**Background**

Pilots who fly by a live camera picture want a long-range quadcopter that can also carry a small slung load, such as a parcel, to a place without a road. The product is a 7-inch FPV quadcopter drone. It is sold without battery, goggles or hand controller. About 5,000 will be built a year.

**Goals**

- Carry 2 kg on a 3 mm cord below the body.
- Give at least twice the take-off weight in thrust, with pack and load aboard.
- Hover for at least 20 minutes without a load.
- Keep control and picture usable at 5 km in open country.
- Let the pilot set the camera by hand from level to at least 40 degrees up.
- Let a user mend frame damage at one corner with hex keys, without soldering.

**Constraints**

- At most 450 x 450 mm over the turning propellers, and 700 g without battery.
- Battery: six cells, 22.2 V, 6 Ah, 0.9 kg, 140 mm long and 45 mm wide. It has an XT60 plug, good for 60 A lasting (1,330 W).
- Propellers: standard 7-inch, 4-inch pitch, three blades, 5 mm bore, with a hub 13 mm across and 7.5 mm high.
- Spare motors on the market must fit: four M3 screws on a 19 mm circle.
- Spare flight electronics must fit: M3 on a 30.5 mm square.
- Camera: 19 mm wide, with M2 side screws.
- The pilots' ground equipment uses 915 MHz for control and 5.8 GHz for video.
- Flown outdoors in dry weather, from 0 to 40 °C, with hard landings expected.

The designer's answer:

**What the load asks of four rotors**

The aircraft comes to about 0.65 kg, the pack to 0.9 kg and the load to 2 kg: 3.55 kg, or 34.8 N. Each rotor must hold 8.7 N in hover. I size for a full thrust of 24 N a rotor, 96 N in all.

Four 178 mm discs sweep 0.0995 m². Ideal hover power is 34.8^1.5 / √(2 x 1.225 x 0.0995) = 416 W. If half the electrical power reaches the air, the pack gives 832 W, or 37 A. The plug's 60 A covers that.

**Fitting the discs round the pack**

Six rotors would share the load better. With 15 mm between tips, though, their centres lie on a 193 mm radius, and the aircraft spans 2 x 193 + 178 = 564 mm. The limit is 450 mm, so there are four.

The blades turn 27 to 35 mm above the underside, and the pack lies on the roof at 30 mm, so the discs must pass beside it. On a square layout with the same 295 mm diagonal, the motors stand at ±104.3 mm, and a blade tip would touch the pack's corner. I spread them to 223 mm across and 193 mm fore and aft. The corner of a centred pack then clears the disc by 3.9 mm, and front and rear tips clear each other by 15 mm.

Slipping 4 mm sideways would put the pack in the blades. Eight nylon stops, screwed into the roof at the pack's sides and ends, leave it 0.5 mm of play each way, and its corners still clear the discs by 2.8 mm. A 20 mm strap comes with the aircraft. It passes under the roof and over the middle of the pack, well clear of the discs.

**Arms that come off**

A one-piece cross has fewer joints, but one bent arm scraps it. I use four separate arms, all the same part, with two turned over. Their roots lie between the bottom plate and a 2 mm clamp plate, each on two M3 bolts.

An arm is 12 x 5 mm, with 107 mm from motor to clamp. Full thrust gives 24 x 107 / 50 mm³ = 51 MPa and lifts the motor 1.1 mm. With about 75 g at its end the arm rings near 85 Hz. At 4 mm thick it would have half the stiffness.

I count on the bottom plate alone to join the front and rear pairs, though the roof helps a little. Its waist is 32.8 x 2.5 mm, and I leave it without windows. With all the mass at the middle, 48 N x 96.5 mm / 34 mm³ gives 135 MPa, half the yield of 6061-T6. The weight of the motors and arms themselves brings that down to about 120 MPa.

**Aluminium or carbon laminate**

Carbon laminate would save about 80 g and spring back after a crash. Aluminium is about as stiff, the same in every direction, and takes threads and pressed nuts without splitting. By estimate, the mass limit has room for it. Arms are 7075-T6 and plates 6061-T6, anodised dark. The price is that a hard crash leaves a bend, so the arms must be easy to change.

All are routed from sheet. The roof's windows leave webs about 2.2 mm wide in 2.5 mm plate, which punching would distort. Window corners have a radius of at least 0.8 mm, for a 1.59 mm cutter. The roof screws are countersunk flush under the pack.

**Direct drive, and where the thrust goes**

A gearbox would add mass and wear, and the propeller suits the motor's own speed. The wound stator is bought: 28 mm across, 12 slots, 1,300 rpm a volt. That gives 0.0073 N m an ampere: 0.18 N m lasting at 25 A and 0.32 N m at 44 A. Torque follows thrust, so a loaded hover needs 0.32 x 8.7 / 24 = 0.116 N m.

I design the rest of the motor around the stator. Base and bell cap are turned and then milled in aluminium. The rotor ring is turned in mild steel, since it carries the magnets' flux. The shaft is cold-headed in stainless steel, which forms its 8 mm collar without turning a thick bar down.

Thrust pulls the shaft up. A screw, washer and O-ring under the lower bearing pass it to a shoulder in the base. The 1.2 mm O-ring sits in 0.85 mm, which preloads both 685 bearings. Their static rating is near 280 N against 24 N. A flanged M5 locknut clamps the propeller to a grooved seat.

**Hanging the load**

A bought stainless eye strap takes the cord, on two M3 screws in the bottom plate. It sits 21 mm behind the rotors' centre, so 2 kg makes a moment of 0.41 N m. The pack can't slide far enough forward to cancel that before it nears the front discs. The rear rotors therefore hold 9.8 N each and the front ones 7.6 N. The rear motors need 0.13 N m, within their lasting 0.18.

The eye stands 7 mm below the bottom plate, and without feet the aircraft would come down on it. Four polyurethane feet, 12 mm high, sit under the long standoffs on the same screws. They touch the ground 5 mm before the eye does. At the front the blow goes straight up the standoffs to the pack. The rear standoffs stand 16.5 mm behind the pack's end, so there the tails of the roof and the bottom plate take the blow in bending.

**Boards, leads and antennas**

The speed controller lies low between the clamp plates, with the flight controller 10 mm above it on the same four screws. Silicone spacers keep frame vibration from the gyro. The stack screws end 2.5 mm under the roof. No two sockets on a board have the same number of ways. The receiver's four wires have a six-way plug there, because a four-way one would also fit the transmitter's socket.

Three motor leads run along each arm under an extruded polycarbonate channel. Bonded on, it would take a blade and adhesive at every repair, so its legs clip round the arm. To pass the arm, each 0.8 mm leg bends 0.45 mm over 5 mm. That strains it by 1.5 x 0.8 x 0.45 / 5² = 2.2 %, which polycarbonate bears. The battery leads pass over the video transmitter and out through the roof's forked tail.

Both antennas stand at the tail, in moulded polyurethane mounts on the rear standoffs, which give in a crash. The 149 mm control dipole lies across, and the video antenna rises rearward between the rear discs.

**The camera's cheeks**

Two 2 mm plates hold the camera. Each has one tab pressed into the floor and one in a blind seat under the roof, so they need no screws of their own. An arc slot at 5.5 mm radius lets the camera turn from 0 to 45 degrees, and four M2 screws hold it by friction.

**Building and mending it**

The bolts stand in the bottom plate first and guide the arms and clamp plates down. Feet, standoffs and finished motors follow, then the boards, with the motor and battery leads soldered to the lower one. Transmitter, camera, tail mounts and wire covers come next, then the roof with its stops and strap, and the propellers and eye last.

To change an arm, the user unclips its wire cover, takes out four motor screws and two root bolts, and draws the arm out sideways. The old screws would need fresh thread lock, so a spare arm comes with all six, nylon-patched. The cover clips on again.

**Check against the brief**

- Payload of 2 kg: met on thrust and motor torque; hover with the load to be flown.
- Thrust of twice the weight: met by calculation, in bursts only. The sum is 2.8 times. Held level with the load behind centre, the rear pair limits it to about 2.5 times. Twice the weight already takes 832 W x 2^1.5 = 2,350 W, or about 106 A, above the plug's lasting 60 A. The 24 N a rotor is still to be measured on a thrust stand.
- Unloaded hover of 20 minutes: to be tested. At 1.55 kg and the same efficiency the motors draw 240 W and the electronics up to 18 W, and 80 % of 133 Wh lasts 25 minutes.
- Range of 5 km: to be tested. The metal frame and the pack can shade the tail antennas.
- Camera tilt: range met, 0 to 45 degrees. Whether the friction yields to a hand yet holds in flight isn't shown; the screws' tightening torque has to be found by test.
- Frame repair at one corner: met for a bent arm. A 2 mm hex key turns all six screws, the wire cover clips off and on by hand, and nothing is soldered. For the bottom plate it stays open: a blow up at one motor bends the arm at 503 x 50 / 107 = 235 N, but could bend the plate's waist at 276 x 34 / 96.5 = 97 N. The waist must become stronger than the arms, or a way to change the plate be worked out.
- Size: met, 401 x 371 mm.
- Mass: to be weighed. With strap, stops and feet it would be about 570 g with laminate plates and is about 650 g in aluminium, 50 g under the limit.
- Propeller, motor, board and camera fits: met, with an M5 shaft thread, M3 holes on a 19 mm circle and a 30.5 mm square, and a 19 mm bay for M2 screws.
- Battery: plug and room met. Between the stops the pack's corners stay at least 2.8 mm from the discs. The strap's hold is to be tested.
- Radio bands: met, 915 MHz for control and 5.8 GHz for video.
- Hard landings: to be tested. The four short feet are the only landing gear. If they give by more than 5 mm, the load's eye strikes the ground, which could damage it and later drop a load; the feet must then be taller. The bending of the tails has to be worked out before release.
- Heat at 40 °C: to be tested. I estimate a rise of 55 K on the speed controller at 25 A a motor, with only the propellers' wash and its own leads to cool it.
- Cold at 0 °C: to be tested. A cold pack gives less, so thrust and hover time must be measured there too.

Other weak spots remain. Full throttle can draw 4 x 44 = 176 A through a 60 A plug, so it is for bursts only. The flight controller has still to be set to bring the current back to 60 A before the plug overheats. How long a burst may last must be found by test before release. There is no fuse or stop button; the radio's disarm switch, the failsafe and the plug stop the motors. The boards and connectors lie open, so rain stays out of bounds.

design.py (build123d, millimetres) builds the pieces and their assembly, and ends with product, the parts list, where each made piece names the folder of its shop programs. Its other words: bodies: what moves as one, the first standing still; joins: how the copies of a body hold; joints: a tree, each at 0 in the pose drawn; holds_by: the pair that keeps a setting, or hand, or load; stops: copies that meet at the end of a range; cables: drawn only; order: each copy with the way it comes from, and how far; show: about six seconds of the product at work; in_place: wound, tied or threaded where it sits; yearly: how many are made in a year; spec: the ratings, loads, sizes and flows of such a product; drives: what moves each axis; tools: tool points with their payload; balances: it walks, flies, swims or balances; tolerances: datums, sizes and fits that matter, by piece. Part 1 of 2:

FILE: design.py
"""7-inch long-range FPV quadcopter. +x is its right, +y forward, z up."""
import functools
import math

from build123d import *


# ---- Layout. Heights count from the underside of the bottom plate.
HOVER = 230                                  # that underside above the floor
MOTOR_X, MOTOR_Y = 111.5, 96.5
ARM_SWEEP = 35                               # from the cross axis
ROTORS = [("front left", -1, 1, -15), ("front right", 1, 1, -55), ("rear right", 1, -1, 42), ("rear left", -1, -1, 12)]  # name, side, end, blade angle
CORNERS = [(side, end) for _, side, end, _ in ROTORS]

# ---- Frame. Full thrust lifts an arm's tip 1.1 mm at 51 MPa, and the arm rings near 85 Hz; the waist bears 120 MPa at most.
PLATE_METAL, ARM_METAL = "aluminium 6061-T6", "aluminium 7075-T6"
PLATE_T, ARM_T, CLAMP_T, CHEEK_T = 2.5, 5, 2, 2
BODY_H = 25
ARM_TOP = PLATE_T + ARM_T
CLAMP_TOP = ARM_TOP + CLAMP_T
ROOF = PLATE_T + BODY_H
M3_CLEAR, M2_CLEAR = 3.2, 2.2
NOSE_POST, MID_POST, TAIL_POST = (15, 68.5), (10, 35.5), (9.5, -86.5)
ARM_BOLT = (20.5, 26)
LONG_POSTS = [(side * x, y) for x, y in (NOSE_POST, TAIL_POST) for side in (-1, 1)]
SHORT_POSTS = [(side * MID_POST[0], end * MID_POST[1]) for side, end in CORNERS]
ARM_BOLTS = [(side * ARM_BOLT[0], end * ARM_BOLT[1]) for side, end in CORNERS]
STACK_PITCH = 30.5                           # the standard M3 pattern of flight electronics
STACK_HOLES = [(side * STACK_PITCH / 2, end * STACK_PITCH / 2) for side, end in CORNERS]
VTX_Y = -61
VTX_HOLES = [(x, VTX_Y + y) for x, y in STACK_HOLES]
EYE_Y, EYE_PITCH, EYE_R, EYE_WIRE, EYE_FOOT = -21, 18, 4.5, 2.5, (6, 1.2)  # the load's eye strap, under the plate; its feet are (diameter, thickness)
EYE_HOLES = [(0, EYE_Y + way * EYE_PITCH / 2) for way in (-1, 1)]
EYE_LOW = -EYE_FOOT[1] - EYE_R               # the middle of its wire, where the cord lies
LAND_D, LAND_H, LAND_BASE, LAND_BORE = 11, 12, 4, 6.4   # feet under the long standoffs; they reach 5 below the eye
PACK, PACK_PLAY, STOP_D, STOP_H = (45, 140), 0.5, 6, 5.5   # the battery lies centred on the roof, between stops at its sides and ends
PACK_STOPS = [(side * (PACK[0] / 2 + PACK_PLAY + STOP_D / 2), end * 35) for side, end in CORNERS] + [(side * 11.7, end * (PACK[1] / 2 + PACK_PLAY + STOP_D / 2)) for side, end in CORNERS]
STRAP = (20, 1.2, 27.6)                      # width, thickness, room across the roof
CSK_D, CSK_H = 5.5, 1.25                     # ISO 14581 M3 head, 90 degrees
CSK_SINK = 0.1
NUT_HOLE, PRESS_NUT_D, PRESS_NUT_H = 4.2, 5.56, 1.5   # broaching nut KF2-M3; its shank is as long as its body
NUT_BITE = 0.08                              # the shank's knurl, 4.68 across, cuts its own way; drawn plain

# Outlines are (x, y, corner radius); those of symmetric plates give the right half.
TOP_EDGE = [(0, 68, 6), (5.5, 69.4, 3), (8.3, 73, 3), (9.8, 78.8, 0.8), (14.8, 75.2, 10), (18.2, 70, 10), (19.4, 65, 1.5), (14.8, 59.5, 3),
            (14.8, 40.2, 1.7), (30.2, 39, 3.5), (30.2, 31, 3.5), (13.2, 28.6, 1.7), (13.2, 6, 6), (13.7, 3, 6), (13.7, -3, 6), (13.2, -6, 6),
            (13.2, -29.2, 1.7), (30.2, -31, 3.5), (30.2, -39, 3.5), (11.8, -45.6, 4), (15.5, -69, 3), (15.2, -77.5, 1.5), (12.8, -89, 3),
            (10, -92.6, 1.5), (6.2, -92.6, 0.8), (5.8, -82.4, 1.7)]
TRUSS = [[(1.6, 1.7), (10.1, 1.7), (1.6, 11.4)], [(9.3, 5.9), (9.3, 24), (2.7, 14.2)], [(1.6, 17.4), (9.4, 28.3), (1.6, 35.6)]]
WINDOW_R = 0.8                               # for a 1.59 mm cutter
STRAP_SLIT = [(0, 38.7, 2), (7.7, 41.2, 0.8), (7.7, 43.6, 0.8)]
NOSE_WINDOW = [(1.7, 61), (6, 56.4), (7.8, 58.2), (6.4, 67.6), (3, 65.3)]
TAIL_WINDOW = [(0, -39.5, 1), (6.1, -43, 1), (3.9, -65.3, 1), (0, -67.6, 1)]
GILL_X, GILL_Y, GILL_PITCH, GILL_L, GILL_W, GILL_SLANT = 11, 47.2, 5.9, 3.5, 1.9, 22
ODD_GILL = (3.5, 50.5)
SMA_Y, SMA_HOLE, SMA_SCREW_X = -74.7, 7, 6   # spare seat for a two-hole SMA flange socket

ROOT_EDGE = [(25.5, 29, 2), (23, 22, 3), (19.7, 18, 3), (19.7, 12, 3), (16.4, 8, 3)]
BOTTOM_EDGE = [(0, 82, 6), (7, 82.5, 3), (11.5, 85, 1.5), (18.6, 77, 8), (20.6, 68, 3), (16, 60, 4), (16, 46, 4), (24, 38, 3), *ROOT_EDGE,
               *[(x, -y, r) for x, y, r in reversed(ROOT_EDGE)], (24, -36, 3), (19.8, -41, 3), (19.2, -50, 3), (13.3, -55, 3), (13.3, -67, 3),
               (19.2, -72, 3), (19.2, -80, 2.5), (14.8, -83, 2), (15.4, -88.5, 3), (12, -92.5, 3), (6, -92.5, 2), (4, -88, 2)]
FLOOR_WINDOWS = [[(1.4, 69.5), (7.4, 69), (6.6, 78), (1.4, 77)], [(1.4, 55), (9, 59), (1.4, 65.5)], [(2, 50.5), (10.5, 46), (10.5, 55)]]
TAIL_VENT = [(0, -45, 2), (8, -50, 2), (8, -58, 2)]   # the waist is left whole, as it carries the bending between the pairs of arms

ARM_W, PAD_HOLE = 12, 10
MOTOR_PCD = 19                               # four M3 on 19 mm: the standard foot of 28-size motors
FOOT = MOTOR_PCD / 2 * math.sqrt(0.5)
FOOT_HOLES = [(side * FOOT, end * FOOT) for side, end in CORNERS]
PAD_EDGE = [(-14.5, ARM_W / 2, 4), (-7.5, 13.4, 4), (-0.8, 9.2, 2.5), (5.2, 13, 3.5), (10.5, 9, 4), (20, 6.6, 12), (26, 2, 3)]
GUARD_SLOT = [(11, 2.9, 1.7), (20, 1.9, 1.7)]
ARM_ROOT = [(0.1, 41, 1), (0.1, 33.5, 1), (3.5, 29, 1), (11, 28, 3), (15.5, 22.5, 3), (20, 20.2, 3), (24.6, 23, 3)]  # front right, from the centre
ROOT_OUTER, ROOT_INNER = -105.5, -106.5      # where the shank's edges end, from the motor
CLAMP_EDGE = [(12.8, 26.3, 3), (16, 22.5, 3), (20.5, 20.7, 3), (24.8, 23.4, 3), (27, 30.5, 2), (19.5, 41, 3)]

CAMERA_W, CAMERA_AT, CAMERA_TILT = 19, (74, 16.8), 25   # the standard 19 mm bay
TILT_RANGE, TILT_ARM, CAMERA_TAP = (0, 45), 5.5, 4.5
CHEEK_X, NYLON_T = CAMERA_W / 2, 0.3
CHEEK_MID, CHEEK_TOP = CHEEK_X + CHEEK_T / 2, ROOF - 0.1
FOOT_TAB, TAB_PRESS = (70, 78.5), 0.06                  # its ends are pressed into the bottom plate
HEAD_TAB, HEAD_TAB_H, HEAD_SEAT = (62, 68), 1.2, 1.4    # stands in a blind seat under the top plate
CHEEK_EDGE = [(FOOT_TAB[0], PLATE_T, 0), (FOOT_TAB[0], 0.1, 0.6), (FOOT_TAB[1], 0.1, 0.6), (FOOT_TAB[1], PLATE_T, 0), (82, PLATE_T, 0.5), (81, 9, 3), (83.5, 14, 3), (86.5, 16.5, 2),
              (86.5, 21, 3), (78, CHEEK_TOP, 3), (HEAD_TAB[1], CHEEK_TOP, 0), *[(y, CHEEK_TOP + HEAD_TAB_H, 0.4) for y in reversed(HEAD_TAB)], (HEAD_TAB[0], CHEEK_TOP, 0),
              (42, CHEEK_TOP, 0.8), (42, 23, 2), (44.5, 20, 2), (62, 15.5, 6), (67, 9.5, 4), (66, PLATE_T, 0.5)]
RELIEF_D, TAB_PLAY, TAB_NOSE = 1.7, 0.1, 0.6  # tabs and slots have round reliefs, and the upper tab's corners reach into its seat's round ends

POST_D, POST_WAIST, KNURL_L, TAP_L = 5.5, 4.5, 5.5, 8
KNURL_STARTS, KNURL_SLANT, KNURL_DEPTH = 12, 30, 0.08   # a diamond knurl, drawn shallow
M3_DRILL = 2.5
LONG_L, SHORT_L = BODY_H, ROOF - CLAMP_TOP
COVER_W, COVER_H, COVER_WALL, COVER_L, COVER_END = 9, 4.4, 1, 75, -23.5
COVER_FOOT = 1.2                             # height of each foot
COVER_LEG, COVER_HOOK = 0.8, 0.4             # legs down the arm's sides, hooked under it; drawn clipped on, as they are extruded 0.05 closer and grip

# ---- Motor 2807, 12 slots and 14 poles. Heights count from the arm
BELL_D, RING_ID, RING_Z = 33.5, 30.8, (4.5, 15)          # the ring's wall carries the magnets' flux
BEARING_ID, BEARING_OD, BEARING_W = 5, 11, 5             # 685ZZ, C3
BEARING_Z, BEARING_SEAT = (0.8, 8.2), BEARING_OD - 0.015  # 11 N6; the rings go in with retaining compound, as the tube grows when warm
TUBE_TOP = BEARING_Z[1] + BEARING_W
TUBE_D, BOSS_D, SHOULDER_D = 13.5, 15, 9.6
FOOT_D, LOBE_W, LOBE_H = 17.6, 5.2, 3.4                  # the screws end inside the lobes, 2.1 under the winding
BEAD_D, BEAD_R, BEAD_ANGLE, FLUTE_R = 2.2, 9.4, 28, 0.85  # a bead on each side of a lobe, with a flute before and behind it
LEAD_IN, GLUE = 0.3, 0.02
STATOR_D, STATOR_Z, SLOTS, POLES = 28, (6.7, 13.7), 12, 14
YOKE_R, TOOTH_W, SHOE_R, SHOE_ANGLE = 8.3, 2.2, 13, 24
COIL_R, COIL_W, COIL_END = (7.6, 12.7), (3.6, 5.4), 1.6  # a coil widens toward the tooth's shoe, and its end turns spread over the yoke
AIR_GAP, MAGNET_ANGLE, MAGNET_Z = 0.2, 21, (6.4, 13.9)
CAP_UNDER, CAP_TOP, CAP_BORE, CAP_HUB_D = 14.4, 19, 5.5, 12.6
COIL_ROOM_R, SPOKE_UNDER = (5, 13.3), 15.8               # a channel in the cap's underside: the spokes pass 0.5 over the coils
CAP_OUTSIDE = [(BELL_D / 2, RING_Z[1]), (BELL_D / 2, 15.4), (16.2, 15.9), (14.8, 16), (13.2, 16.8), (CAP_HUB_D / 2 + 0.3, 17), (CAP_HUB_D / 2, 17.3), (CAP_HUB_D / 2, CAP_TOP)]
RECESS_D, RECESS_H = 8.4, 0.3                            # in the propeller's seat: clears the gate mark of its hub
CAP_RECESS = [(RECESS_D / 2 + LEAD_IN, CAP_TOP), (RECESS_D / 2, CAP_TOP - RECESS_H), (CAP_BORE / 2, CAP_TOP - RECESS_H)]
SERRATIONS, SERRATION_R, SERRATION_H = 12, (3.7, 7.2), 0.2   # V grooves in that seat grip the hub
CROWN_Z, CROWN_R, POCKET_ANGLE = 11, (14.5, RING_ID / 2 - GLUE), MAGNET_ANGLE + 0.4   # the spigot ends in teeth that space and key the magnets
CAP_INSIDE = [(CROWN_R[0] - 0.4, CAP_UNDER), (CROWN_R[0], CAP_UNDER - 0.4), (CROWN_R[0], CROWN_Z)]
CAP_SPIGOT = [(CROWN_R[1] - LEAD_IN, CROWN_Z), (CROWN_R[1], CROWN_Z + LEAD_IN), (CROWN_R[1], RING_Z[1])]
VENTS, VENT_R, SPOKE_W, SPOKE_ANGLE, VENT_CORNER = 4, (CAP_HUB_D / 2 + 0.3, 14.3), 1.8, 45, 1.8
JOURNAL_D = BEARING_ID - GLUE                            # slides through both inner rings: the upper is set with removable retaining compound, the lower floats for the preload
ABUTMENT_D, COLLAR_D = 6.6, 8                            # the first bears on the inner ring only; the collar takes the propeller nut's pull
SEAT_D, PROP_THREAD, PROP_PITCH = CAP_BORE + 0.03, 5, 0.8
THREAD_BLANK = PROP_THREAD - 0.65 * PROP_PITCH           # the thread is rolled, and ends one pitch short of the shank
O_RING, O_RING_ROOM = 1.2, 0.85                          # between the washer and the lower inner ring: takes up the tolerances and preloads both bearings
SHAFT_Z, SEAT_TOP, THREAD_Z = (BEARING_Z[0] - O_RING_ROOM, 34), CAP_TOP, 25.5   # M5 propeller thread
SHAFT_HOLE, SHAFT_TAP, TIP_HOLE = 8, 6, (2, 5)           # depths; the tip's hole is (diameter, depth)
WASHER_D, WASHER_T = 8, 0.5

# ---- Propeller 7 x 4 x 3 as it is sold, anticlockwise
PROP_D, BLADES = 178, 3
HUB_D, HUB_H, HUB_BORE, HUB_DRAFT, ROOT_FILLET = 13, 7.5, 5.1, 0.6, 1
BLADE = [  # radius, trailing edge (y, z), leading edge (y, z), thickness, camber
    (3.4, -4.6, 2.4, 4.6, 5.2, 4.4, 0), (8, -4.6, 2.1, 5.6, 5.9, 3.3, 0.1), (13, -5.2, 1.5, 8.6, 6.5, 2.5, 0.4), (20, -5.9, 1, 12.3, 7.3, 2.1, 0.7),
    (30, -6.4, 1.2, 13.6, 8, 1.8, 0.9), (40, -5.8, 1.6, 13.5, 7.9, 1.7, 0.8), (50, -4.7, 2, 13, 7.3, 1.6, 0.7), (60, -3.4, 2.3, 12.1, 6.6, 1.5, 0.6),
    (70, -2.1, 2.5, 11, 5.9, 1.4, 0.5), (78, -1.1, 2.7, 10, 5.3, 1.3, 0.4), (84, -0.4, 2.9, 9, 4.9, 1.3, 0.3), (87, -0.1, 3, 7.2, 4.5, 1.2, 0.2),
    (PROP_D / 2, 0, 3.1, 3, 3.7, 1.2, 0.1)]
TRAILING_EDGE, ROOT_SECTION = 0.3, 2.2       # a section thicker than the second keeps the excess at its trailing edge, and blends into the hub
AEROFOIL = [(0, 0), (0.012, 0.3), (0.05, 0.56), (0.15, 0.84), (0.35, 1), (0.55, 0.93), (0.8, 0.56), (1, 0)]  # share of the chord from the nose, of the thickness

# ---- Stack
BOARD_T, BOARD_HOLE = 1.6, 4
ESC_Z, FC_Z = 8.5, 18.5
ESC_EDGE = [(20.5, 19, 4.5), (20.5, -19, 4.5), (9, -19, 1), (8.2, -25.5, 1.5)]
FC_EDGE = [(11, 18, 2), (12.5, 18.9, 2), (18.9, 18.9, 3.4), (18.9, 12.5, 2), (18, 11, 2)]  # one quarter
PHASE_X, PHASE_PITCH, PHASE_HOLE = 18.8, 4.3, 1.3
PHASE_Y = [(k + 0.5) * PHASE_PITCH for k in range(3)]
SUPPLY_PAD, SUPPLY_HOLE = (4.2, -22.3), 2.6
USB_X, USB_PEG, USB_PEG_D = 14.4, (-2.605, 2.89), 0.65   # USB-C socket on the right edge, and its two pegs
DAMPER_D, LIP_T, M3_NUT_H = 5.6, 0.5, 2.4
FET_X, FET_PITCH = 14.6, 4                               # a row of six MOSFETs on each side of each face
STACK_NUT_TOP = PLATE_T + PRESS_NUT_H
CAN_D, CAN_L, CAN_AT, LEG_D, LEG_PITCH, LEG_Y, LEG_HOLE = 10, 20, (-21.2, 21.8), 0.6, 5, -19, 0.9
LEG_SLEEVE = 1.1
BED_W, BED_Y = 2.6, (-34, -40)                           # adhesive under it, between the battery leads
PHASE_D, SUPPLY_D, SIGNAL_D, COAX_D = 2, 3.8, 0.8, 1.1   # 18 AWG, 12 AWG, 28 AWG, 1.13 coaxial
SLEEVE_AT, LEAD_SLEEVE = (-6.2, -27, 17.9), (2.6, 2, 10)   # shrink sleeve on the video lead: outside, bore, length
SH_H, SH_DEPTH, SH_PLUG, SH_GRIP = 2.9, 4.25, 1.6, 0.04   # JST SH, 1 mm pitch: the socket, how far its plug stands out, and how tight it sits
LINK_LOOP = 13                               # the link lead's bight ahead of the stack; it joins pin 1 to pin 8, as the upper socket hangs upside down
CAMERA_LOOP = (45, 4.5)                      # y and height of the camera lead's bight, its slack for the tilt
SOCKETS = {  # ways, middle of the mouth, heading, on top
    "esc": (8, (0, 18.4, ESC_Z + BOARD_T), 0, True), "link": (8, (0, 17.4, FC_Z), 0, False), "camera": (3, (0, 17.4, FC_Z + BOARD_T), 0, True),
    "video": (5, (-7.3, -17.4, FC_Z), 180, False), "radio": (6, (7.8, -17.4, FC_Z), 180, False)}

# ---- Radios and tail
VTX_POST_D, VTX_POST_L, VTX_BOARD_T, VTX_GAP = 4.8, 7, 1, 3.6
VTX_Z = PLATE_T + VTX_POST_L
DECK_Z, DECK = VTX_Z + VTX_BOARD_T + VTX_GAP, (24, 33)
DECK_TOP = DECK_Z + VTX_BOARD_T
VTX_EDGE = [(10, 15.5, 2), (12.5, 18.4, 2), (18.4, 18.4, 3), (18.4, 12.5, 2), (16, 10, 2)]  # one quarter
DECK_SOCKET, DECK_COAX = (-8, -46, DECK_TOP), (0, -74.5, DECK_TOP)
RECEIVER, RECEIVER_Y, TAPE_T = (21, 13, 4.5), -70, 1
SLEEVE_BORE, SLEEVE_D, SLEEVE_WAIST = 5.6, 8.6, 7.2
TAB_W, TAB_T, TAB_LEAN, TAB_Z = 11.4, 2.4, 12.5, (12.8, 30.2)
SMA_AT, SMA_D, SMA_SLOT = (-94.6, 22.4), 6.35, (6.6, 7.2)  # 1/4-36 SMA bulkhead, on the tab's outer face
SMA_HEX, SMA_FLANGE, SMA_BOSS_Z = 8, 2, (15.8, 27.4)       # its flange is keyed in a pocket behind the tab
WEB_X = 4.7
ANTENNA_RISE, ANTENNA_L, STEM_D, HEAD = 30, 73.5, 3.6, (14, 7.5)
RING_D, FINGER_X, DRAFT, SHUT_OFF = 9, (9, 14.5), 1, 3.5   # walls on which the mould shuts lean more
FINGER_SIDE = [(-100.5, 0), (-100.5, 5.4), (-104, 8.6), (-118, 6.6), (-118, 0)]  # heights from the plate
DIPOLE_AT, DIPOLE_L, DIPOLE_SLEEVE = (-108.7, 3.7), 149, 3.6
CLIP = [(1.8, 0), (1.1, 2.2), (1, DIPOLE_AT[1])]            # half width and height of the slot under it: mouth, throat, end
TIE_HOLE_AT, TIE_HOLE_D = (-114.3, 2.8), 2.6
PLUG_AT, PLUG_LEAN, XT60_PITCH = (-93, 53.5), 19, 7.2    # XT60 plug with its sheath
XT60, SHEATH_L = (16, 8.4, 14.5), 9.5

# ---- Display load
BOX_AT, BOX_TURN, BOX_W, BOX_H, LID_W, LID_H, CARD_T = (5, -28), -50, 108, 114, 115, 35, 1
RIBBON_W, RIBBON_T, CORD_D = 29, 0.4, 3

BOTTOM = (Align.CENTER, Align.CENTER, Align.MIN)
TOP = (Align.CENTER, Align.CENTER, Align.MAX)


# ---------------------------------------------------------------- sketch helpers
def outline(corners, radius=0):
    """A closed outline through corners (x, y) or (x, y, radius)."""
    points, radii = [c[:2] for c in corners], [c[2] if len(c) > 2 else radius for c in corners]
    if sum(a[0] * b[1] - a[1] * b[0] for a, b in zip(points, points[1:] + points[:1])) < 0:
        points, radii = points[::-1], radii[::-1]
    face = Face(Wire.make_polygon(points))
    for point, r in zip(points, radii):
        if r:
            face = face.fillet_2d(r, [face.vertices().sort_by_distance(Vector(point))[0]])
    return face


def both_sides(half):
    return [*half, *[(-c[0], *c[1:]) for c in reversed(half) if c[0]]]


def both_ends(half):
    return [*half, *[(c[0], -c[1], *c[2:]) for c in reversed(half) if c[1]]]


def flipped(corners, side, end=1):
    return [(side * c[0], end * c[1], *c[2:]) for c in corners]


def polar(radius, angle):
    return radius * math.cos(math.radians(angle)), radius * math.sin(math.radians(angle))


def turned(profile):
    """The section (radius, z) of a round piece."""
    return Plane.XZ * outline(profile)


def sector(inner, outer, angle):
    a, b = [[polar(r, t * angle / 2) for t in (-1, 0, 1)] for r in (inner, outer)]
    return Face(Wire([Edge.make_line(a[0], b[0]), Edge.make_three_point_arc(*b), Edge.make_line(b[2], a[2]), Edge.make_three_point_arc(*a[::-1])]))


def on_arm(x, y):
    """A point of the front right quarter, along and across its arm from the motor."""
    v = Vector(x - MOTOR_X, y - MOTOR_Y).rotate(Axis.Z, -ARM_SWEEP)
    return v.X, v.Y


def off_arm(along, across):
    v = Vector(along, across).rotate(Axis.Z, ARM_SWEEP)
    return MOTOR_X + v.X, MOTOR_Y + v.Y


ARM_HOLES = [on_arm(*MID_POST), on_arm(*ARM_BOLT)]


# ---------------------------------------------------------------- frame
def head_tab_seats():
    with BuildSketch() as seats:
        with Locations([(side * CHEEK_MID, sum(HEAD_TAB) / 2) for side in (-1, 1)]):
            SlotCenterToCenter(HEAD_TAB[1] - HEAD_TAB[0] - TAB_NOSE, CHEEK_T + 2 * TAB_PLAY, rotation=90)
    return seats.sketch


def make_top_plate():
    seats = head_tab_seats()
    with BuildPart() as plate:
        extrude(outline(both_sides(TOP_EDGE)), PLATE_T)
        with BuildSketch():
            add([outline(flipped(window, *corner), WINDOW_R) for window in TRUSS for corner in CORNERS])
            add([outline(flipped(NOSE_WINDOW, side), WINDOW_R) for side in (-1, 1)])
            add([outline(both_sides(STRAP_SLIT)), outline(both_sides(TAIL_WINDOW))])
            for side in (-1, 1):
                with Locations([(side * GILL_X, GILL_Y + k * GILL_PITCH) for k in range(3)] + [ODD_GILL] * (side > 0)):
                    SlotOverall(GILL_L, GILL_W, rotation=side * GILL_SLANT)
        extrude(amount=PLATE_T, mode=Mode.SUBTRACT)
        extrude(seats, HEAD_SEAT, mode=Mode.SUBTRACT)
        with Locations((0, SMA_Y, PLATE_T)):
            Hole(SMA_HOLE / 2)
            with GridLocations(2 * SMA_SCREW_X, 0, 2, 1):
                Hole(M2_CLEAR / 2)
        with Locations([(x, y, PLATE_T) for x, y in PACK_STOPS]):
            Hole(1.5)
        with Locations([(x, y, PLATE_T) for x, y in LONG_POSTS + SHORT_POSTS]):
            CounterSinkHole(M3_CLEAR / 2, CSK_D / 2 + CSK_SINK, counter_sink_angle=90)
    return plate.part


def make_bottom_plate():
    slot = (CHEEK_T + TAB_PLAY, FOOT_TAB[1] - FOOT_TAB[0] - TAB_PRESS)
    with BuildPart() as plate:
        extrude(outline(both_sides(BOTTOM_EDGE)), PLATE_T)
        with BuildSketch():
            add([outline(flipped(window, side), WINDOW_R) for window in FLOOR_WINDOWS for side in (-1, 1)])
            add(outline(both_sides(TAIL_VENT)))
            with Locations([(side * CHEEK_MID, sum(FOOT_TAB) / 2) for side in (-1, 1)]):
                Rectangle(*slot)
                with GridLocations(0, slot[1] - RELIEF_D, 1, 2):
                    SlotCenterToCenter(slot[0], RELIEF_D)
        extrude(amount=PLATE_T, mode=Mode.SUBTRACT)
        with Locations(LONG_POSTS + SHORT_POSTS + ARM_BOLTS + VTX_HOLES):
            Hole(M3_CLEAR / 2)
        with Locations(STACK_HOLES):
            Hole(NUT_HOLE / 2)
        with Locations(EYE_HOLES):
            Hole(1.5)
    return plate.part


def make_arm():
    """One arm serves all four corners: two of them lie turned over."""
    root = [(*on_arm(x, y), r) for x, y, r in ARM_ROOT]
    with BuildPart() as arm:
        extrude(outline([(ROOT_OUTER, ARM_W / 2, 4), *root, (ROOT_INNER, -ARM_W / 2, 4), *both_ends(PAD_EDGE)[::-1]]), ARM_T)
        extrude(outline(both_ends(GUARD_SLOT)), ARM_T, mode=Mode.SUBTRACT)
        Hole(PAD_HOLE / 2)
        with Locations(FOOT_HOLES + ARM_HOLES):
            Hole(M3_CLEAR / 2)
    return arm.part


def make_clamp_plate():
    with BuildPart() as plate:
        extrude(outline(both_sides(CLAMP_EDGE)), CLAMP_T)
        with Locations(SHORT_POSTS[:2]):
            Hole(M3_CLEAR / 2)
        with Locations(ARM_BOLTS[:2]):
            Hole(NUT_HOLE / 2)
    return plate.part


def make_camera_plate():
    """Drawn flat: x is the aircraft's y, and y its height."""
    with BuildPart() as plate:
        extrude(outline(CHEEK_EDGE), CHEEK_T)
        with BuildSketch():
            with Locations([(x + way * RELIEF_D / 2, z) for tab, z in ((FOOT_TAB, PLATE_T), (HEAD_TAB, CHEEK_TOP)) for x, way in zip(tab, (-1, 1))]):
                Circle(RELIEF_D / 2)
            with BuildLine(mode=Mode.PRIVATE) as arc:
                overrun = math.degrees((M2_CLEAR - 2) / 2 / TILT_ARM)
                CenterArc(CAMERA_AT, TILT_ARM, TILT_RANGE[0] - 90 + overrun, TILT_RANGE[1] - TILT_RANGE[0] - 2 * overrun)
            SlotArc(arc.wire(), M2_CLEAR)
        extrude(amount=CHEEK_T, mode=Mode.SUBTRACT)
        with Locations(CAMERA_AT):
            Hole(M2_CLEAR / 2)
    return plate.part


def standoff_profile(length):
    r, waist = POST_D / 2, POST_WAIST / 2
    half = [(r - LEAD_IN, 0), (r, LEAD_IN), (r, KNURL_L), (waist, KNURL_L + r - waist)]
    return half + [(x, length - z) for x, z in reversed(half)]


@functools.cache
def knurled_end():
    r, profile = POST_D / 2, standoff_profile(LONG_L)[:4]
    grooves = []
    for left in (False, True):
        with BuildPart() as groove:
            with BuildLine():
                Helix(math.pi * POST_D / math.tan(math.radians(KNURL_SLANT)), KNURL_L + LEAD_IN, r, lefthand=left)
            with BuildSketch():
                add(outline(both_ends([(r - KNURL_DEPTH, 0), (r + KNURL_DEPTH, 4 * KNURL_DEPTH)])))
            sweep(is_frenet=True)
        grooves.append(groove.part)
    with BuildPart() as end:
        revolve(turned([(0, 0), *profile, (0, profile[-1][1])]), Axis.Z)
        for groove in grooves:
            with PolarLocations(0, KNURL_STARTS, start_angle=90 / KNURL_STARTS):
                add(groove, mode=Mode.SUBTRACT)
    return end.part


def standoff(length):
    """Knurled at both ends, drilled through and tapped M3 from both ends."""
    end = knurled_end()
    with BuildPart() as post:
        Cylinder(POST_WAIST / 2, length, align=BOTTOM)
        with Locations(Location(), Pos(0, 0, length) * Rot(180, 0, 0)):
            add(end)
        Hole(M3_DRILL / 2)
        with Locations((0, 0, TAP_L / 2), (0, 0, length - TAP_L / 2)):
            Cylinder(1.5, TAP_L, mode=Mode.SUBTRACT)
    return post.part


def make_long_standoff():
    return standoff(LONG_L)


def make_short_standoff():
    return standoff(SHORT_L)


def cover_section():
    out, inner, side, low = COVER_W / 2, COVER_W / 2 - COVER_WALL, ARM_W / 2, -ARM_T
    leg, end = side + COVER_LEG, low - 3 * COVER_HOOK
    return outline(both_sides([(inner, COVER_H - COVER_WALL, 0.4), (inner, 0, 0), (side, 0, 0), (side, low, 0), (side - COVER_HOOK, low - COVER_HOOK, 0),
                               (side + 0.2, end, 0), (leg, end, 0), (leg, COVER_FOOT, 0.3), (out, COVER_FOOT, 0), (out, COVER_H, 0.8)]))


def make_wire_cover():
    with BuildPart() as cover:
        extrude(Plane.YZ * cover_section(), COVER_L)
    return cover.part


def make_landing_foot():
    """Hangs from z = 0, with the standoff's screw sunk in it."""
    with BuildPart() as foot:
        Cylinder(LAND_D / 2, LAND_H, align=TOP)
        with Locations((0, 0, -LAND_BASE)):
            Cylinder(LAND_BORE / 2, LAND_H, align=TOP, mode=Mode.SUBTRACT)
        Hole(M3_CLEAR / 2)
    return foot.part


def make_pack_strap():
    """Drawn closed round the bare roof, whose underside is z = 0."""
    width, thick, across = STRAP
    with BuildPart() as strap:
        with BuildSketch(Plane.XZ), Locations((0, PLATE_T / 2)):
            RectangleRounded(across + 2 * thick, PLATE_T + 2 * thick, thick)
            Rectangle(across, PLATE_T, mode=Mode.SUBTRACT)
        extrude(amount=width / 2, both=True)
    return strap.part


# ---------------------------------------------------------------- motor
def base_bore():
    r, s = BEARING_SEAT / 2, SHOULDER_D / 2
    return [(r + LEAD_IN, TUBE_TOP), (r, TUBE_TOP - LEAD_IN), (r, BEARING_Z[1]), (s, BEARING_Z[1]),
            (s, BEARING_Z[0] + BEARING_W), (r, BEARING_Z[0] + BEARING_W), (r, LEAD_IN), (r + LEAD_IN, 0)]


def base_foot():
    with BuildSketch() as foot:
        Circle(FOOT_D / 2)
        with Locations(FOOT_HOLES):
            Circle(LOBE_W / 2)
        for way in (-1, 1):
            with PolarLocations(BEAD_R, len(FOOT_HOLES), start_angle=45 + way * BEAD_ANGLE):
                Circle(BEAD_D / 2)
        offset(amount=FLUTE_R)
        offset(amount=-FLUTE_R)
    return foot.sketch


def make_motor_base():
    foot = base_foot()
    with BuildPart() as base:
        extrude(foot, LOBE_H)
        revolve(turned([(0, 0), (BOSS_D / 2, 0), (BOSS_D / 2, STATOR_Z[0]), (TUBE_D / 2, STATOR_Z[0]), (TUBE_D / 2, TUBE_TOP - LEAD_IN),
                        (TUBE_D / 2 - LEAD_IN, TUBE_TOP), (0, TUBE_TOP)]), Axis.Z)
        revolve(turned([(0, TUBE_TOP), *base_bore(), (0, 0)]), Axis.Z, mode=Mode.SUBTRACT)
        with Locations(FOOT_HOLES):
            Hole(1.5)
    return base.part


def make_stator_core():
    with BuildPart() as core:
        with BuildSketch(Plane.XY.offset(STATOR_Z[0])):
            Circle(YOKE_R)
            with PolarLocations(0, SLOTS):
                Rectangle(SHOE_R + 0.5, TOOTH_W, align=(Align.MIN, Align.CENTER))
                add(sector(SHOE_R, STATOR_D / 2, SHOE_ANGLE))
            Circle(TUBE_D / 2 + GLUE, mode=Mode.SUBTRACT)
        extrude(amount=STATOR_Z[1] - STATOR_Z[0])
    return core.part


def make_stator_winding():
    stack, middle = STATOR_Z[1] - STATOR_Z[0], sum(STATOR_Z) / 2
    with BuildPart() as coil:
        for r, width in zip(COIL_R, COIL_W):
            with BuildSketch(Plane.YZ.offset(r)), Locations((0, middle)):
                RectangleRounded(width, stack + 2 * COIL_END, 0.9)
        loft()
        with Locations((0, 0, middle)):
            Box(STATOR_D, TOOTH_W, stack, mode=Mode.SUBTRACT)
            Box(2 * YOKE_R + 0.4, STATOR_D, stack, mode=Mode.SUBTRACT)
    with BuildPart() as winding:
        with PolarLocations(0, SLOTS):
            add(coil.part)
        low = STATOR_Z[0] - COIL_END
        revolve(turned([(9, low + 0.1), (11.5, low + 0.1), (11.5, low + 0.7), (9, low + 0.7)]), Axis.Z)  # the links between the coils
    return winding.part


def make_rotor_ring():
    r, out = RING_ID / 2, BELL_D / 2
    with BuildPart() as ring:
        revolve(turned([(r, RING_Z[0]), (out, RING_Z[0]), (out, RING_Z[1]), (r, RING_Z[1])]), Axis.Z)
        chamfer(ring.edges().filter_by(GeomType.CIRCLE).group_by(SortBy.RADIUS)[0], LEAD_IN)
    return ring.part


def make_magnet():
    with BuildPart() as magnet:
        extrude(Plane.XY.offset(MAGNET_Z[0]) * sector(STATOR_D / 2 + AIR_GAP, RING_ID / 2 - GLUE, MAGNET_ANGLE), MAGNET_Z[1] - MAGNET_Z[0], dir=(0, 0, 1))
    return magnet.part


def cap_vents():
    with BuildSketch() as vents:
        Circle(VENT_R[1])
        Circle(VENT_R[0], mode=Mode.SUBTRACT)
        with PolarLocations(0, VENTS, start_angle=SPOKE_ANGLE):
            Rectangle(BELL_D / 2, SPOKE_W, align=(Align.MIN, Align.CENTER), mode=Mode.SUBTRACT)
        fillet(vents.vertices(), VENT_CORNER)
    return vents.sketch


def magnet_pocket(grow=0):
    """The corners of one gap between two teeth of the crown, with its flanks set back by grow."""
    half = [Vector(r, grow).rotate(Axis.Z, POCKET_ANGLE / 2) for r in (CROWN_R[1] + 3, CROWN_R[0] - 2)]
    return both_ends([(v.X, v.Y) for v in half])


def make_bell_cap():
    bore, vents = CAP_BORE / 2, cap_vents()
    with BuildPart() as pocket:
        loft([Pos(0, 0, z) * outline(magnet_pocket(grow)) for z, grow in ((CROWN_Z, LEAD_IN), (CROWN_Z + LEAD_IN, 0), (MAGNET_Z[1], 0))], ruled=True)
    groove = Plane.YZ.offset(SERRATION_R[0]) * outline(both_sides([(0, CAP_TOP - SERRATION_H), (2 * SERRATION_H, CAP_TOP + SERRATION_H)]))
    with BuildPart() as serration:
        extrude(groove, SERRATION_R[1] - SERRATION_R[0])
    with BuildPart() as cap:
        revolve(turned([*CAP_OUTSIDE, *CAP_RECESS, (bore, CAP_UNDER + LEAD_IN), (bore + LEAD_IN, CAP_UNDER), *CAP_INSIDE, *CAP_SPIGOT]), Axis.Z)
        with BuildSketch(Plane.XY.offset(CAP_UNDER)):
            Circle(COIL_ROOM_R[1])
            Circle(COIL_ROOM_R[0], mode=Mode.SUBTRACT)
        extrude(amount=SPOKE_UNDER - CAP_UNDER, mode=Mode.SUBTRACT)
        with PolarLocations(0, POLES):
            add(pocket.part, mode=Mode.SUBTRACT)
        extrude(vents, CAP_TOP, dir=(0, 0, 1), mode=Mode.SUBTRACT)
        with PolarLocations(0, SERRATIONS):
            add(serration.part, mode=Mode.SUBTRACT)
    return cap.part


def shaft_profile():
    journal, abutment, collar, seat, prop, blank = [d / 2 for d in (JOURNAL_D, ABUTMENT_D, COLLAR_D, SEAT_D, PROP_THREAD, THREAD_BLANK)]
    neck = THREAD_Z - PROP_PITCH
    return [(journal - LEAD_IN, SHAFT_Z[0]), (journal, SHAFT_Z[0] + LEAD_IN), (journal, TUBE_TOP), (abutment, TUBE_TOP), (collar, TUBE_TOP + collar - abutment),
            (collar, CAP_UNDER), (seat, CAP_UNDER), (seat, SEAT_TOP - 2 * LEAD_IN), (prop, SEAT_TOP), (prop, neck - 2 * LEAD_IN), (blank, neck), (blank, THREAD_Z),
            (prop, THREAD_Z), (prop, SHAFT_Z[1] - 0.5), (prop - 0.5, SHAFT_Z[1])]


def make_motor_shaft():
    with BuildPart() as shaft:
        revolve(turned([(0, SHAFT_Z[0]), *shaft_profile(), (0, SHAFT_Z[1])]), Axis.Z)
        with Locations((0, 0, SHAFT_Z[0])):
            Cylinder(M3_DRILL / 2, SHAFT_HOLE, align=BOTTOM, mode=Mode.SUBTRACT)
            Cylinder(1.5, SHAFT_TAP, align=BOTTOM, mode=Mode.SUBTRACT)
        with Locations((0, 0, SHAFT_Z[1])):
            Hole(TIP_HOLE[0] / 2, TIP_HOLE[1])
    return shaft.part


def make_bearing_outer():
    r, rim, shield = BEARING_OD / 2, 4.7, 3.5
    with BuildPart() as ring:
        revolve(turned([(rim, 0), (r, 0), (r, BEARING_W), (rim, BEARING_W), (rim, BEARING_W - 0.3), (shield, BEARING_W - 0.3), (shield, 0.3), (rim, 0.3)]), Axis.Z)
    return ring.part


def make_o_ring():
    with BuildPart() as ring:
        Torus((BEARING_ID + O_RING) / 2, O_RING / 2)
    return ring.part


def tube(outside, bore, length):
    with BuildPart() as part:
        Cylinder(outside / 2, length, align=BOTTOM)
        Hole(bore / 2)
    return part.part


# ---------------------------------------------------------------- propeller
def blade_point(row, hand, back, rise=0):
    """The point that lies a share of the chord behind the nose, and rise above the camber line."""
    x, y0, z0, y1, z1, _, camber = row
    return Vector(x, hand * (y1 + (y0 - y1) * back), z1 + (z0 - z1) * back + 4 * camber * back * (1 - back) + rise)


def blade_section(row, hand):
    """One curve from the trailing edge over the back, round the nose and along the face."""
    thick = row[5]
    tail = max(TRAILING_EDGE, thick - ROOT_SECTION)
    stations = [(1, *s) for s in reversed(AEROFOIL)] + [(-1, *s) for s in AEROFOIL[1:]]
    points = [blade_point(row, hand, back, side * (tail * back + (thick - 0.3 * tail) * share) / 2) for side, back, share in stations]
    skin = Edge.make_spline(points, parameters=[1 - side * math.sqrt(back) for side, back, _ in stations])
    return Face(Wire([skin, Edge.make_line(points[-1], points[0])]))


@functools.cache
def propeller(hand):
    r, lean = HUB_D / 2, HUB_H * math.tan(math.radians(HUB_DRAFT))
    with BuildPart() as blade:
        loft([blade_section(row, hand) for row in BLADE])
    with BuildPart() as prop:
        revolve(turned([(0, 0), (r, 0), (r - lean, HUB_H, 0.5), (0, HUB_H)]), Axis.Z)
        with PolarLocations(0, BLADES):
            add(blade.part)
        fillet([e for e in prop.edges().filter_by(GeomType.BSPLINE) if math.hypot(e.center().X, e.center().Y) < r], ROOT_FILLET)
        Cone(HUB_BORE / 2, HUB_BORE / 2 + lean, HUB_H, align=BOTTOM, mode=Mode.SUBTRACT)
    return prop.part


def make_propeller_ccw():
    return propeller(1)


def make_propeller_cw():
    return propeller(-1)


# ---------------------------------------------------------------- boards
def esc_outline():
    return outline(both_sides(ESC_EDGE))


def fc_outline():
    return outline(both_sides(both_ends(FC_EDGE)))


def make_speed_controller():
    with BuildPart() as board:
        extrude(esc_outline(), BOARD_T)
        with Locations(STACK_HOLES):
            Hole(BOARD_HOLE / 2)
        with Locations([(side * PHASE_X, end * y) for side, end in CORNERS for y in PHASE_Y]):
            Hole(PHASE_HOLE / 2)
        with Locations(both_sides([SUPPLY_PAD])):
            Hole(SUPPLY_HOLE / 2)
        with Locations(both_sides([(LEG_PITCH / 2, LEG_Y)])):
            Hole(LEG_HOLE / 2)
    return board.part


def make_flight_controller():
    with BuildPart() as board:
        extrude(fc_outline(), BOARD_T)
        with Locations(STACK_HOLES):
            Hole(BOARD_HOLE / 2)
        with Locations(both_ends([(USB_X + USB_PEG[0], USB_PEG[1])])):
            Hole(USB_PEG_D / 2)
    return board.part


def damper(length):
    """A silicone spacer whose spigot lines the hole of the board above it."""
    with BuildPart() as part:
        Cylinder(DAMPER_D / 2, length, align=BOTTOM)
        Cylinder(BOARD_HOLE / 2, length + BOARD_T, align=BOTTOM)
        Hole(1.5)
    return part.part


def make_capacitor():
    y, z = CAN_AT
    with BuildPart() as can:
        with Locations(Plane.XZ.offset(-y)), Locations((0, z)):
            Cylinder(CAN_D / 2, CAN_L, align=BOTTOM)
        fillet(can.edges().filter_by(GeomType.CIRCLE), 0.6)
        for x in (-LEG_PITCH / 2, LEG_PITCH / 2):
            with BuildLine():
                FilletPolyline((x, y - 1, z), (x, LEG_Y - 0.6, z), (x, LEG_Y - 0.6, FC_Z - 3), (x, LEG_Y, FC_Z - 6), (x, LEG_Y, ESC_Z + BOARD_T + 1), radius=1)
            with BuildSketch(Plane.XZ.offset(1 - y)), Locations((x, z)):
                Circle(LEG_SLEEVE / 2)
            sweep()
            with Locations((x, LEG_Y, ESC_Z - 0.8)):
                Cylinder(LEG_D / 2, BOARD_T + 2, align=BOTTOM)
    return can.part


def make_capacitor_bed():
    """Holds the can to the rear clamp plate, so that its legs don't carry it."""
    z = CAN_AT[1]
    with BuildPart() as bed:
        with BuildSketch(Plane.XZ.offset(-BED_Y[0])):
            with Locations((0, CLAMP_TOP)):
                Rectangle(BED_W, z - CLAMP_TOP, align=(Align.CENTER, Align.MIN))
            with Locations((0, z)):
                Circle(CAN_D / 2, mode=Mode.SUBTRACT)
        extrude(amount=BED_Y[0] - BED_Y[1])
    return bed.part


def sh_socket(ways):
    """Stands on z = 0, with its mouth at y = 0 toward +y."""
    with BuildPart() as socket:
        Box(ways + 2, SH_DEPTH, SH_H, align=(Align.CENTER, Align.MAX, Align.MIN))
        with Locations((0, 0, SH_H / 2)):
            Box(ways + 0.8, 3, 1.9, align=(Align.CENTER, Align.MAX, Align.CENTER), mode=Mode.SUBTRACT)
    return socket.part


def sh_plug(ways):
    with BuildPart() as plug:
        with Locations((0, 0, SH_H / 2)):
            Box(ways + 0.8 + SH_GRIP, 3, 1.9, align=(Align.CENTER, Align.MAX, Align.CENTER))
            Box(ways + 2, SH_PLUG, SH_H - 0.3, align=(Align.CENTER, Align.MIN, Align.CENTER))
    return plug.part


def socket_place(name):
    _, at, heading, on_top = SOCKETS[name]
    return Pos(at) * Rot(0, 0, heading) * Rot(0, 0 if on_top else 180, 0)


# ---------------------------------------------------------------- tail mounts
TAB_PLANE = Plane((0, *SMA_AT), x_dir=(1, 0, 0), z_dir=(0, *polar(1, 180 - TAB_LEAN)))  # the tab's outer face; its z is the socket's axis


def tab_y(z, depth=0):
    """Where the tab's outer face, or a face that deep in it, lies at a height."""
    return SMA_AT[0] + (z - SMA_AT[1]) * math.tan(math.radians(TAB_LEAN)) + depth / math.cos(math.radians(TAB_LEAN))


def drafted(x, z0, z1, y0, y1, slope):
    """A block of half width x between two heights at y0, which narrows by slope toward y1."""
    d = slope * abs(y1 - y0)
    return Solid.make_loft([Wire.make_polygon([(-x + e, y, z0 + e), (x - e, y, z0 + e), (x - e, y, z1 - e), (-x + e, y, z1 - e)]) for y, e in ((y0, 0), (y1, d))])


def behind_tab(depth):
    """All that lies behind the tab's outer face, or behind a face that deep in it."""
    return Solid.extrude(Plane.YZ.offset(-20) * outline([(tab_y(0, depth), 0), (tab_y(40, depth), 40), (-120, 40), (-120, 0)]), (40, 0, 0))


def mount_room():
    """The room between the webs, where the battery leads rise and the socket's flange lies."""
    slope = math.tan(math.radians(3))
    return drafted(WEB_X + 0.6, 2, 36, TAIL_POST[1] + 6, -100, slope) - behind_tab(TAB_T)


def flange_pocket():
    """The boss behind the tab, with the hexagon for the socket's flange; it is drawn out in height by the flange's lean."""
    lean = math.sin(math.radians(TAB_LEAN))
    corner, middle, stretch = SMA_HEX / math.sqrt(3), SMA_AT[1] - (TAB_T + SMA_FLANGE / 2) * lean, SMA_FLANGE / 2 * lean
    with BuildPart() as boss:
        with BuildSketch(Plane.XZ.offset(-TAIL_POST[1])):
            add(outline(both_sides([(TAB_W / 2, z) for z in SMA_BOSS_Z])))
            with Locations((0, middle)):
                add(outline(both_sides([(0, corner + stretch), *both_ends([(SMA_HEX / 2, corner / 2 + stretch)]), (0, -corner - stretch)])), mode=Mode.SUBTRACT)
        extrude(amount=15)
        add(mount_room() & behind_tab(TAB_T + SMA_FLANGE), mode=Mode.INTERSECT)
    return boss.part


def make_antenna_mount():
    x, y = TAIL_POST
    r, waist, slope, pocket = SLEEVE_D / 2, SLEEVE_WAIST / 2, math.tan(math.radians(DRAFT)), flange_pocket()
    with BuildPart() as sleeve:
        revolve(turned([(0, CLAMP_TOP), (r + 0.2, CLAMP_TOP), (r + 0.2, 11.5), (waist, 15), (waist, 20), (r, 21.5), (r, ROOF), (0, ROOF)]), Axis.Z)
    with BuildPart() as mount:
        add(drafted(TAB_W / 2 + 1.2, TAB_Z[0], ROOF - 0.1, y, tab_y(ROOF) - 0.4, slope) - behind_tab(0.5))
        add((drafted(TAB_W / 2, TAB_Z[0] + 0.1, TAB_Z[1], y - 3, -100, slope) - behind_tab(0)) & behind_tab(TAB_T + 0.5))
        add(mount_room(), mode=Mode.SUBTRACT)
        add(pocket)
        with Locations((-x, y), (x, y)):
            add(sleeve.part)
            Hole(SLEEVE_BORE / 2, 40)
        with BuildSketch(Plane.XZ.offset(-y)), Locations((0, SMA_AT[1] - TAB_T / 2 * math.sin(math.radians(TAB_LEAN)))):
            SlotOverall(SMA_SLOT[1], SMA_SLOT[0], rotation=90)
        extrude(amount=15, mode=Mode.SUBTRACT)
    return mount.part


def dipole_mount_body():
    """Two rings on the rear standoffs, a bridge between them, and two fingers."""
    x, y = TAIL_POST
    height, slope = CLAMP_TOP - PLATE_T, math.tan(math.radians(DRAFT))
    with BuildPart() as finger:
        extrude(outline([(FINGER_X[0], FINGER_SIDE[0][0], 0), (FINGER_X[0], FINGER_SIDE[-1][0], 0), (FINGER_X[1], FINGER_SIDE[-1][0], 0),
                         (FINGER_X[1], FINGER_SIDE[0][0], 0), (x + 3.4, y - 1, 0), (x - 2, y - 1, 0)]), 9, taper=SHUT_OFF)
        extrude(Plane.YZ * outline([(y, 0), (y, 6.4), (y - 4.5, 6.4), (-99, 4), *FINGER_SIDE[1:-2], (-119, FINGER_SIDE[-2][1]), (-119, 0)]), 20, mode=Mode.INTERSECT)
    with BuildPart() as body:
        add(finger.part)
        with Locations((x, y)):
            Cone(RING_D / 2, RING_D / 2 - height * slope, height, align=BOTTOM)
        mirror(about=Plane.YZ)
        extrude(outline(both_sides([(x - 2, y - 0.6), (x - 2, y - 3.4)])), height - 1, taper=SHUT_OFF)
    return body.part


def dipole_mount_slots():
    """What opens downward: the clips of the dipole and the way of its coaxial lead."""
    with BuildPart() as slots:
        extrude(Plane.YZ * outline([(DIPOLE_AT[0] + w, z) for w, z in both_sides(CLIP)]), 20, both=True)
        extrude(Plane.XZ.offset(80) * outline(both_sides([(1.6, 0, 0), (1.3, 4, 1)])), 14)
    return slots.part


def dipole_mount_pins():
    with BuildPart() as pins:
        with BuildSketch(Plane.YZ):
            with Locations(DIPOLE_AT):
                Circle(DIPOLE_SLEEVE / 2)
            with Locations(TIE_HOLE_AT):
                Circle(TIE_HOLE_D / 2)
        extrude(amount=20, both=True)
    return pins.part


def make_dipole_mount():
    body, slots, pins = dipole_mount_body(), dipole_mount_slots(), dipole_mount_pins()
    with BuildPart() as mount:
        add(body)
        add([slots, pins], mode=Mode.SUBTRACT)
        with Locations(both_sides([TAIL_POST])):
            Hole(SLEEVE_BORE / 2)
    return mount.part


# ---------------------------------------------------------------- bought units
def make_camera():
    """Looks along +y; the origin is on its tilt axis."""
    with BuildPart() as camera:
        with BuildSketch(Plane.XZ.offset(-4)):
            RectangleRounded(CAMERA_W, CAMERA_W, 1.5)
        extrude(amount=11)
        with Locations(Plane.XZ.offset(-4)):
            Cylinder(6, 2.5, align=TOP)
        for side in (-1, 1):
            with Locations(Plane((side * CAMERA_W / 2, 0, 0), z_dir=(side, 0, 0)), Plane((side * CAMERA_W / 2, 0, -TILT_ARM), z_dir=(side, 0, 0))):
                Hole(1, CAMERA_TAP)
    return camera.part

def make_lens():
    with BuildPart() as lens:
        revolve(outline([(0, 6.5), (5.5, 6.5), (5.5, 7.5), (7, 8), (7, 11.5, 0.4), (5, 11.5), (5, 11), (2.5, 11.9, 4), (0, 11.9)]), Axis.Y)
    return lens.part


def make_transmitter_board():
    with BuildPart() as board:
        extrude(outline(both_sides(both_ends(VTX_EDGE))), VTX_BOARD_T)
        with Locations(STACK_HOLES):
            Hole(M3_CLEAR / 2)
    return board.part


def make_transmitter_sink():
    with BuildPart() as sink:
        Box(DECK[0] - 1, DECK[1] - 3, VTX_GAP, align=BOTTOM)
        Box(29, 20, 0.3, align=BOTTOM)
        with Locations((0, 0, 0.8)), GridLocations(DECK[0] - 1, 3, 2, 8):
            Box(5, 1.6, VTX_GAP - 0.8, align=BOTTOM, mode=Mode.SUBTRACT)
    return sink.part


def make_transmitter_deck():
    with BuildPart() as deck:
        with BuildSketch():
            RectangleRounded(*DECK, 2)
        extrude(amount=VTX_BOARD_T)
    return deck.part


def make_transmitter_lid():
    """The grey face of the deck, with its screws and its U.FL socket."""
    with BuildPart() as lid:
        with BuildSketch():
            RectangleRounded(DECK[0] - 1, DECK[1] - 1, 1.5)
            with Locations((DECK_SOCKET[0], DECK_SOCKET[1] - VTX_Y)):
                Rectangle(8, 9, mode=Mode.SUBTRACT)
        extrude(amount=0.2)
        with Locations((-9.5, -14), (9.5, -14), (9.5, 14)):
            Cone(1.7, 1.1, 1.2, align=BOTTOM)
        with Locations((DECK_COAX[0], DECK_COAX[1] - VTX_Y)):
            Cylinder(1.1, 2, align=BOTTOM)
    return lid.part


def block(length, width, height, edge=0):
    with BuildPart() as part:
        Box(length, width, height, align=BOTTOM)
        if edge:
            fillet(part.edges().filter_by(Axis.X), edge)
    return part.part


def make_sma_socket():
    """The bulkhead socket; z = 0 is the tab's outer face."""
    with BuildPart() as socket:
        with BuildSketch(Plane.XY.offset(-TAB_T)):
            RegularPolygon(SMA_HEX / 2, 6, major_radius=False, rotation=30)
        extrude(amount=-SMA_FLANGE)
        with Locations((0, 0, -TAB_T)):
            Cylinder(SMA_D / 2, TAB_T + 6, align=BOTTOM)
            Cylinder(1.2, 4.4, align=TOP)
    return socket.part


def hex_nut(across, height, bore):
    with BuildPart() as nut:
        with BuildSketch():
            RegularPolygon(across / 2, 6, major_radius=False)
        extrude(amount=height)
        r, corner = across / 2, across / math.sqrt(3)
        rise = (corner - r) * math.tan(math.radians(30))
        revolve(turned([(bore / 2, 0), (r, 0), (corner + 0.01, rise), (corner + 0.01, height - rise), (r, height), (bore / 2, height)]), Axis.Z, mode=Mode.INTERSECT)
    return nut.part


def make_video_antenna():
    """Its semi-rigid stem is bent up just behind the coupling nut."""
    nut = hex_nut(7.9, 4.8, SMA_D)
    bent = Plane((0, 0, 7.5), x_dir=(1, 0, 0), z_dir=(0, *polar(1, 90 - ANTENNA_RISE + TAB_LEAN)))
    with BuildPart() as antenna:
        add(nut)
        revolve(turned([(0, 4.4), (3.4, 4.4), (3.4, 5.6), (2.7, 6.2), (2.7, 8), (0, 8)]), Axis.Z)
        with Locations(bent):
            Cylinder(2.4, 5, align=BOTTOM)
            with Locations((0, 0, 1.6), (0, 0, 3.6)):
                Cylinder(2.7, 1, align=BOTTOM)
            Cylinder(STEM_D / 2, ANTENNA_L + 1, align=BOTTOM)
            with Locations((0, 0, ANTENNA_L)):
                Cylinder(HEAD[0] / 2, HEAD[1], align=BOTTOM)
        fillet([e for e in antenna.edges().filter_by(GeomType.CIRCLE) if e.radius > HEAD[0] / 3], 0.6)
    return antenna.part


def make_dipole():
    tip, sleeve = DIPOLE_L / 2, DIPOLE_SLEEVE / 2
    half = [(19.5, sleeve), (20, 1.1), (tip - 12, 1.1), (tip - 11.5, 1.7), (tip, 1.7, 0.6)]
    with BuildPart() as dipole:
        revolve(outline([*half, (tip, 0), (-tip, 0), *flipped(half, -1)[::-1]]), Axis.X)
        Box(5.5, 5, 4.6)
        Box(2 * FINGER_X[0] - 0.4, 4, 3.8)
        with Locations(Plane.XZ):
            Cylinder(1.4, 8, align=TOP)
    return dipole.part


def xt60_section(grow):
    w, d = XT60[0] / 2 + grow, XT60[1] / 2 + grow
    return outline([(-w, -d), (w - 2.4, -d), (w, 2.4 - d), (w, d - 2.4), (w - 2.4, d), (-w, d)], 0.5)


def make_battery_plug():
    """z = 0 is where the leads enter its sheath."""
    with BuildPart() as plug:
        loft([xt60_section(-0.9), Pos(0, 0, SHEATH_L - 1) * xt60_section(-0.1)])
        extrude(Pos(0, 0, SHEATH_L - 1) * xt60_section(0.5), 1)
        extrude(Pos(0, 0, SHEATH_L) * xt60_section(0), XT60[2])
        extrude(Pos(0, 0, SHEATH_L + XT60[2]) * xt60_section(-0.7), -8, mode=Mode.SUBTRACT)
        with GridLocations(XT60_PITCH, 0, 2, 1):
            Hole(2)
        with Locations((0, -XT60[1] / 2, SHEATH_L + 2.4)):
            Box(11, 0.6, 3, mode=Mode.SUBTRACT)
    return plug.part


def make_plug_pin():
    top = SHEATH_L + XT60[2] - 0.8
    with BuildPart() as pin:
        revolve(turned([(0, 0), (2, 0), (2, top - 7.2), (1.75, top - 7.2), (1.75, top, 0.4), (0.9, top), (0.9, top - 6), (0, top - 6)]), Axis.Z)
        with Locations((0, 0, top)):
            Box(0.25, 4, 5, align=TOP, mode=Mode.SUBTRACT)
    return pin.part


# ---------------------------------------------------------------- standard parts
def screw(d, length, head, key, key_depth):
    """head: its section above the bearing face; key: the hexagon socket across flats."""
    tip = 0.12 * d
    with BuildPart() as part:
        revolve(turned([(0, -length), (d / 2 - tip, -length), (d / 2, tip - length), *head, (0, head[-1][1])]), Axis.Z)
        with BuildSketch(Plane.XY.offset(head[-1][1])):
            RegularPolygon(key / 2, 6, major_radius=False)
        extrude(amount=-key_depth, mode=Mode.SUBTRACT)
    return part.part


def button_screw(length):
    return screw(3, length, [(1.5, 0), (2.85, 0), (2.85, 0.25), (2.3, 1.15, 2), (1.25, 1.65)], 2, 1.1)


def make_top_screw():
    return screw(3, 8, [(1.5, -CSK_H), (CSK_D / 2, 0)], 2, 1.1)


def make_camera_screw():
    return screw(2, 6, [(1, 0), (1.9, 0), (1.9, 1.8), (1.75, 2)], 1.5, 1.1)


def make_press_nut():
    with BuildPart() as nut:
        Cylinder(PRESS_NUT_D / 2, PRESS_NUT_H, align=BOTTOM)
        Cylinder((NUT_HOLE + NUT_BITE) / 2, PRESS_NUT_H, align=TOP)
        Hole(1.5)
    return nut.part


def make_stack_locknut():
    nut = hex_nut(5.5, M3_NUT_H, 3)
    with BuildPart() as locknut:
        add(nut)
        revolve(turned([(1.5, M3_NUT_H), (2.6, M3_NUT_H), (2.6, 3.5), (2.2, 4), (1.5, 4)]), Axis.Z)
    return locknut.part


def make_propeller_nut():
    nut = hex_nut(8, 5.2, 5)
    with BuildPart() as locknut:
        add(nut)
        revolve(turned([(2.5, 0), (5.9, 0), (5.9, 0.8), (3.9, 1.6), (3.9, 7.1, 1), (2.5, 7.1)]), Axis.Z)
    return locknut.part


def make_sling_eye():
    """A wire arch with two flattened feet; z = 0 is the face that bears on the plate."""
    with BuildPart() as eye:
        with BuildSketch():
            with GridLocations(0, EYE_PITCH, 1, 2):
                Circle(EYE_FOOT[0] / 2)
            with GridLocations(0, EYE_PITCH / 2 + EYE_R, 1, 2):
                SlotCenterToCenter(EYE_PITCH / 2 - EYE_R, EYE_WIRE + 0.5, rotation=90)
        extrude(amount=-EYE_FOOT[1])
        with BuildSketch(Plane.XY.offset(-EYE_FOOT[1])), Locations((0, -EYE_R)):
            Circle(EYE_WIRE / 2)
        revolve(axis=Axis((0, 0, -EYE_FOOT[1]), (1, 0, 0)), revolution_arc=180)
        with GridLocations(0, EYE_PITCH, 1, 2):
            Hole(M3_CLEAR / 2)
    return eye.part


# ---------------------------------------------------------------- display load
def make_gift_box():
    with BuildPart() as box:
        Box(BOX_W, BOX_W, BOX_H - CARD_T, align=BOTTOM)
        with Locations((0, 0, CARD_T)):
            Box(BOX_W - 2 * CARD_T, BOX_W - 2 * CARD_T, BOX_H, align=BOTTOM, mode=Mode.SUBTRACT)
    return box.part
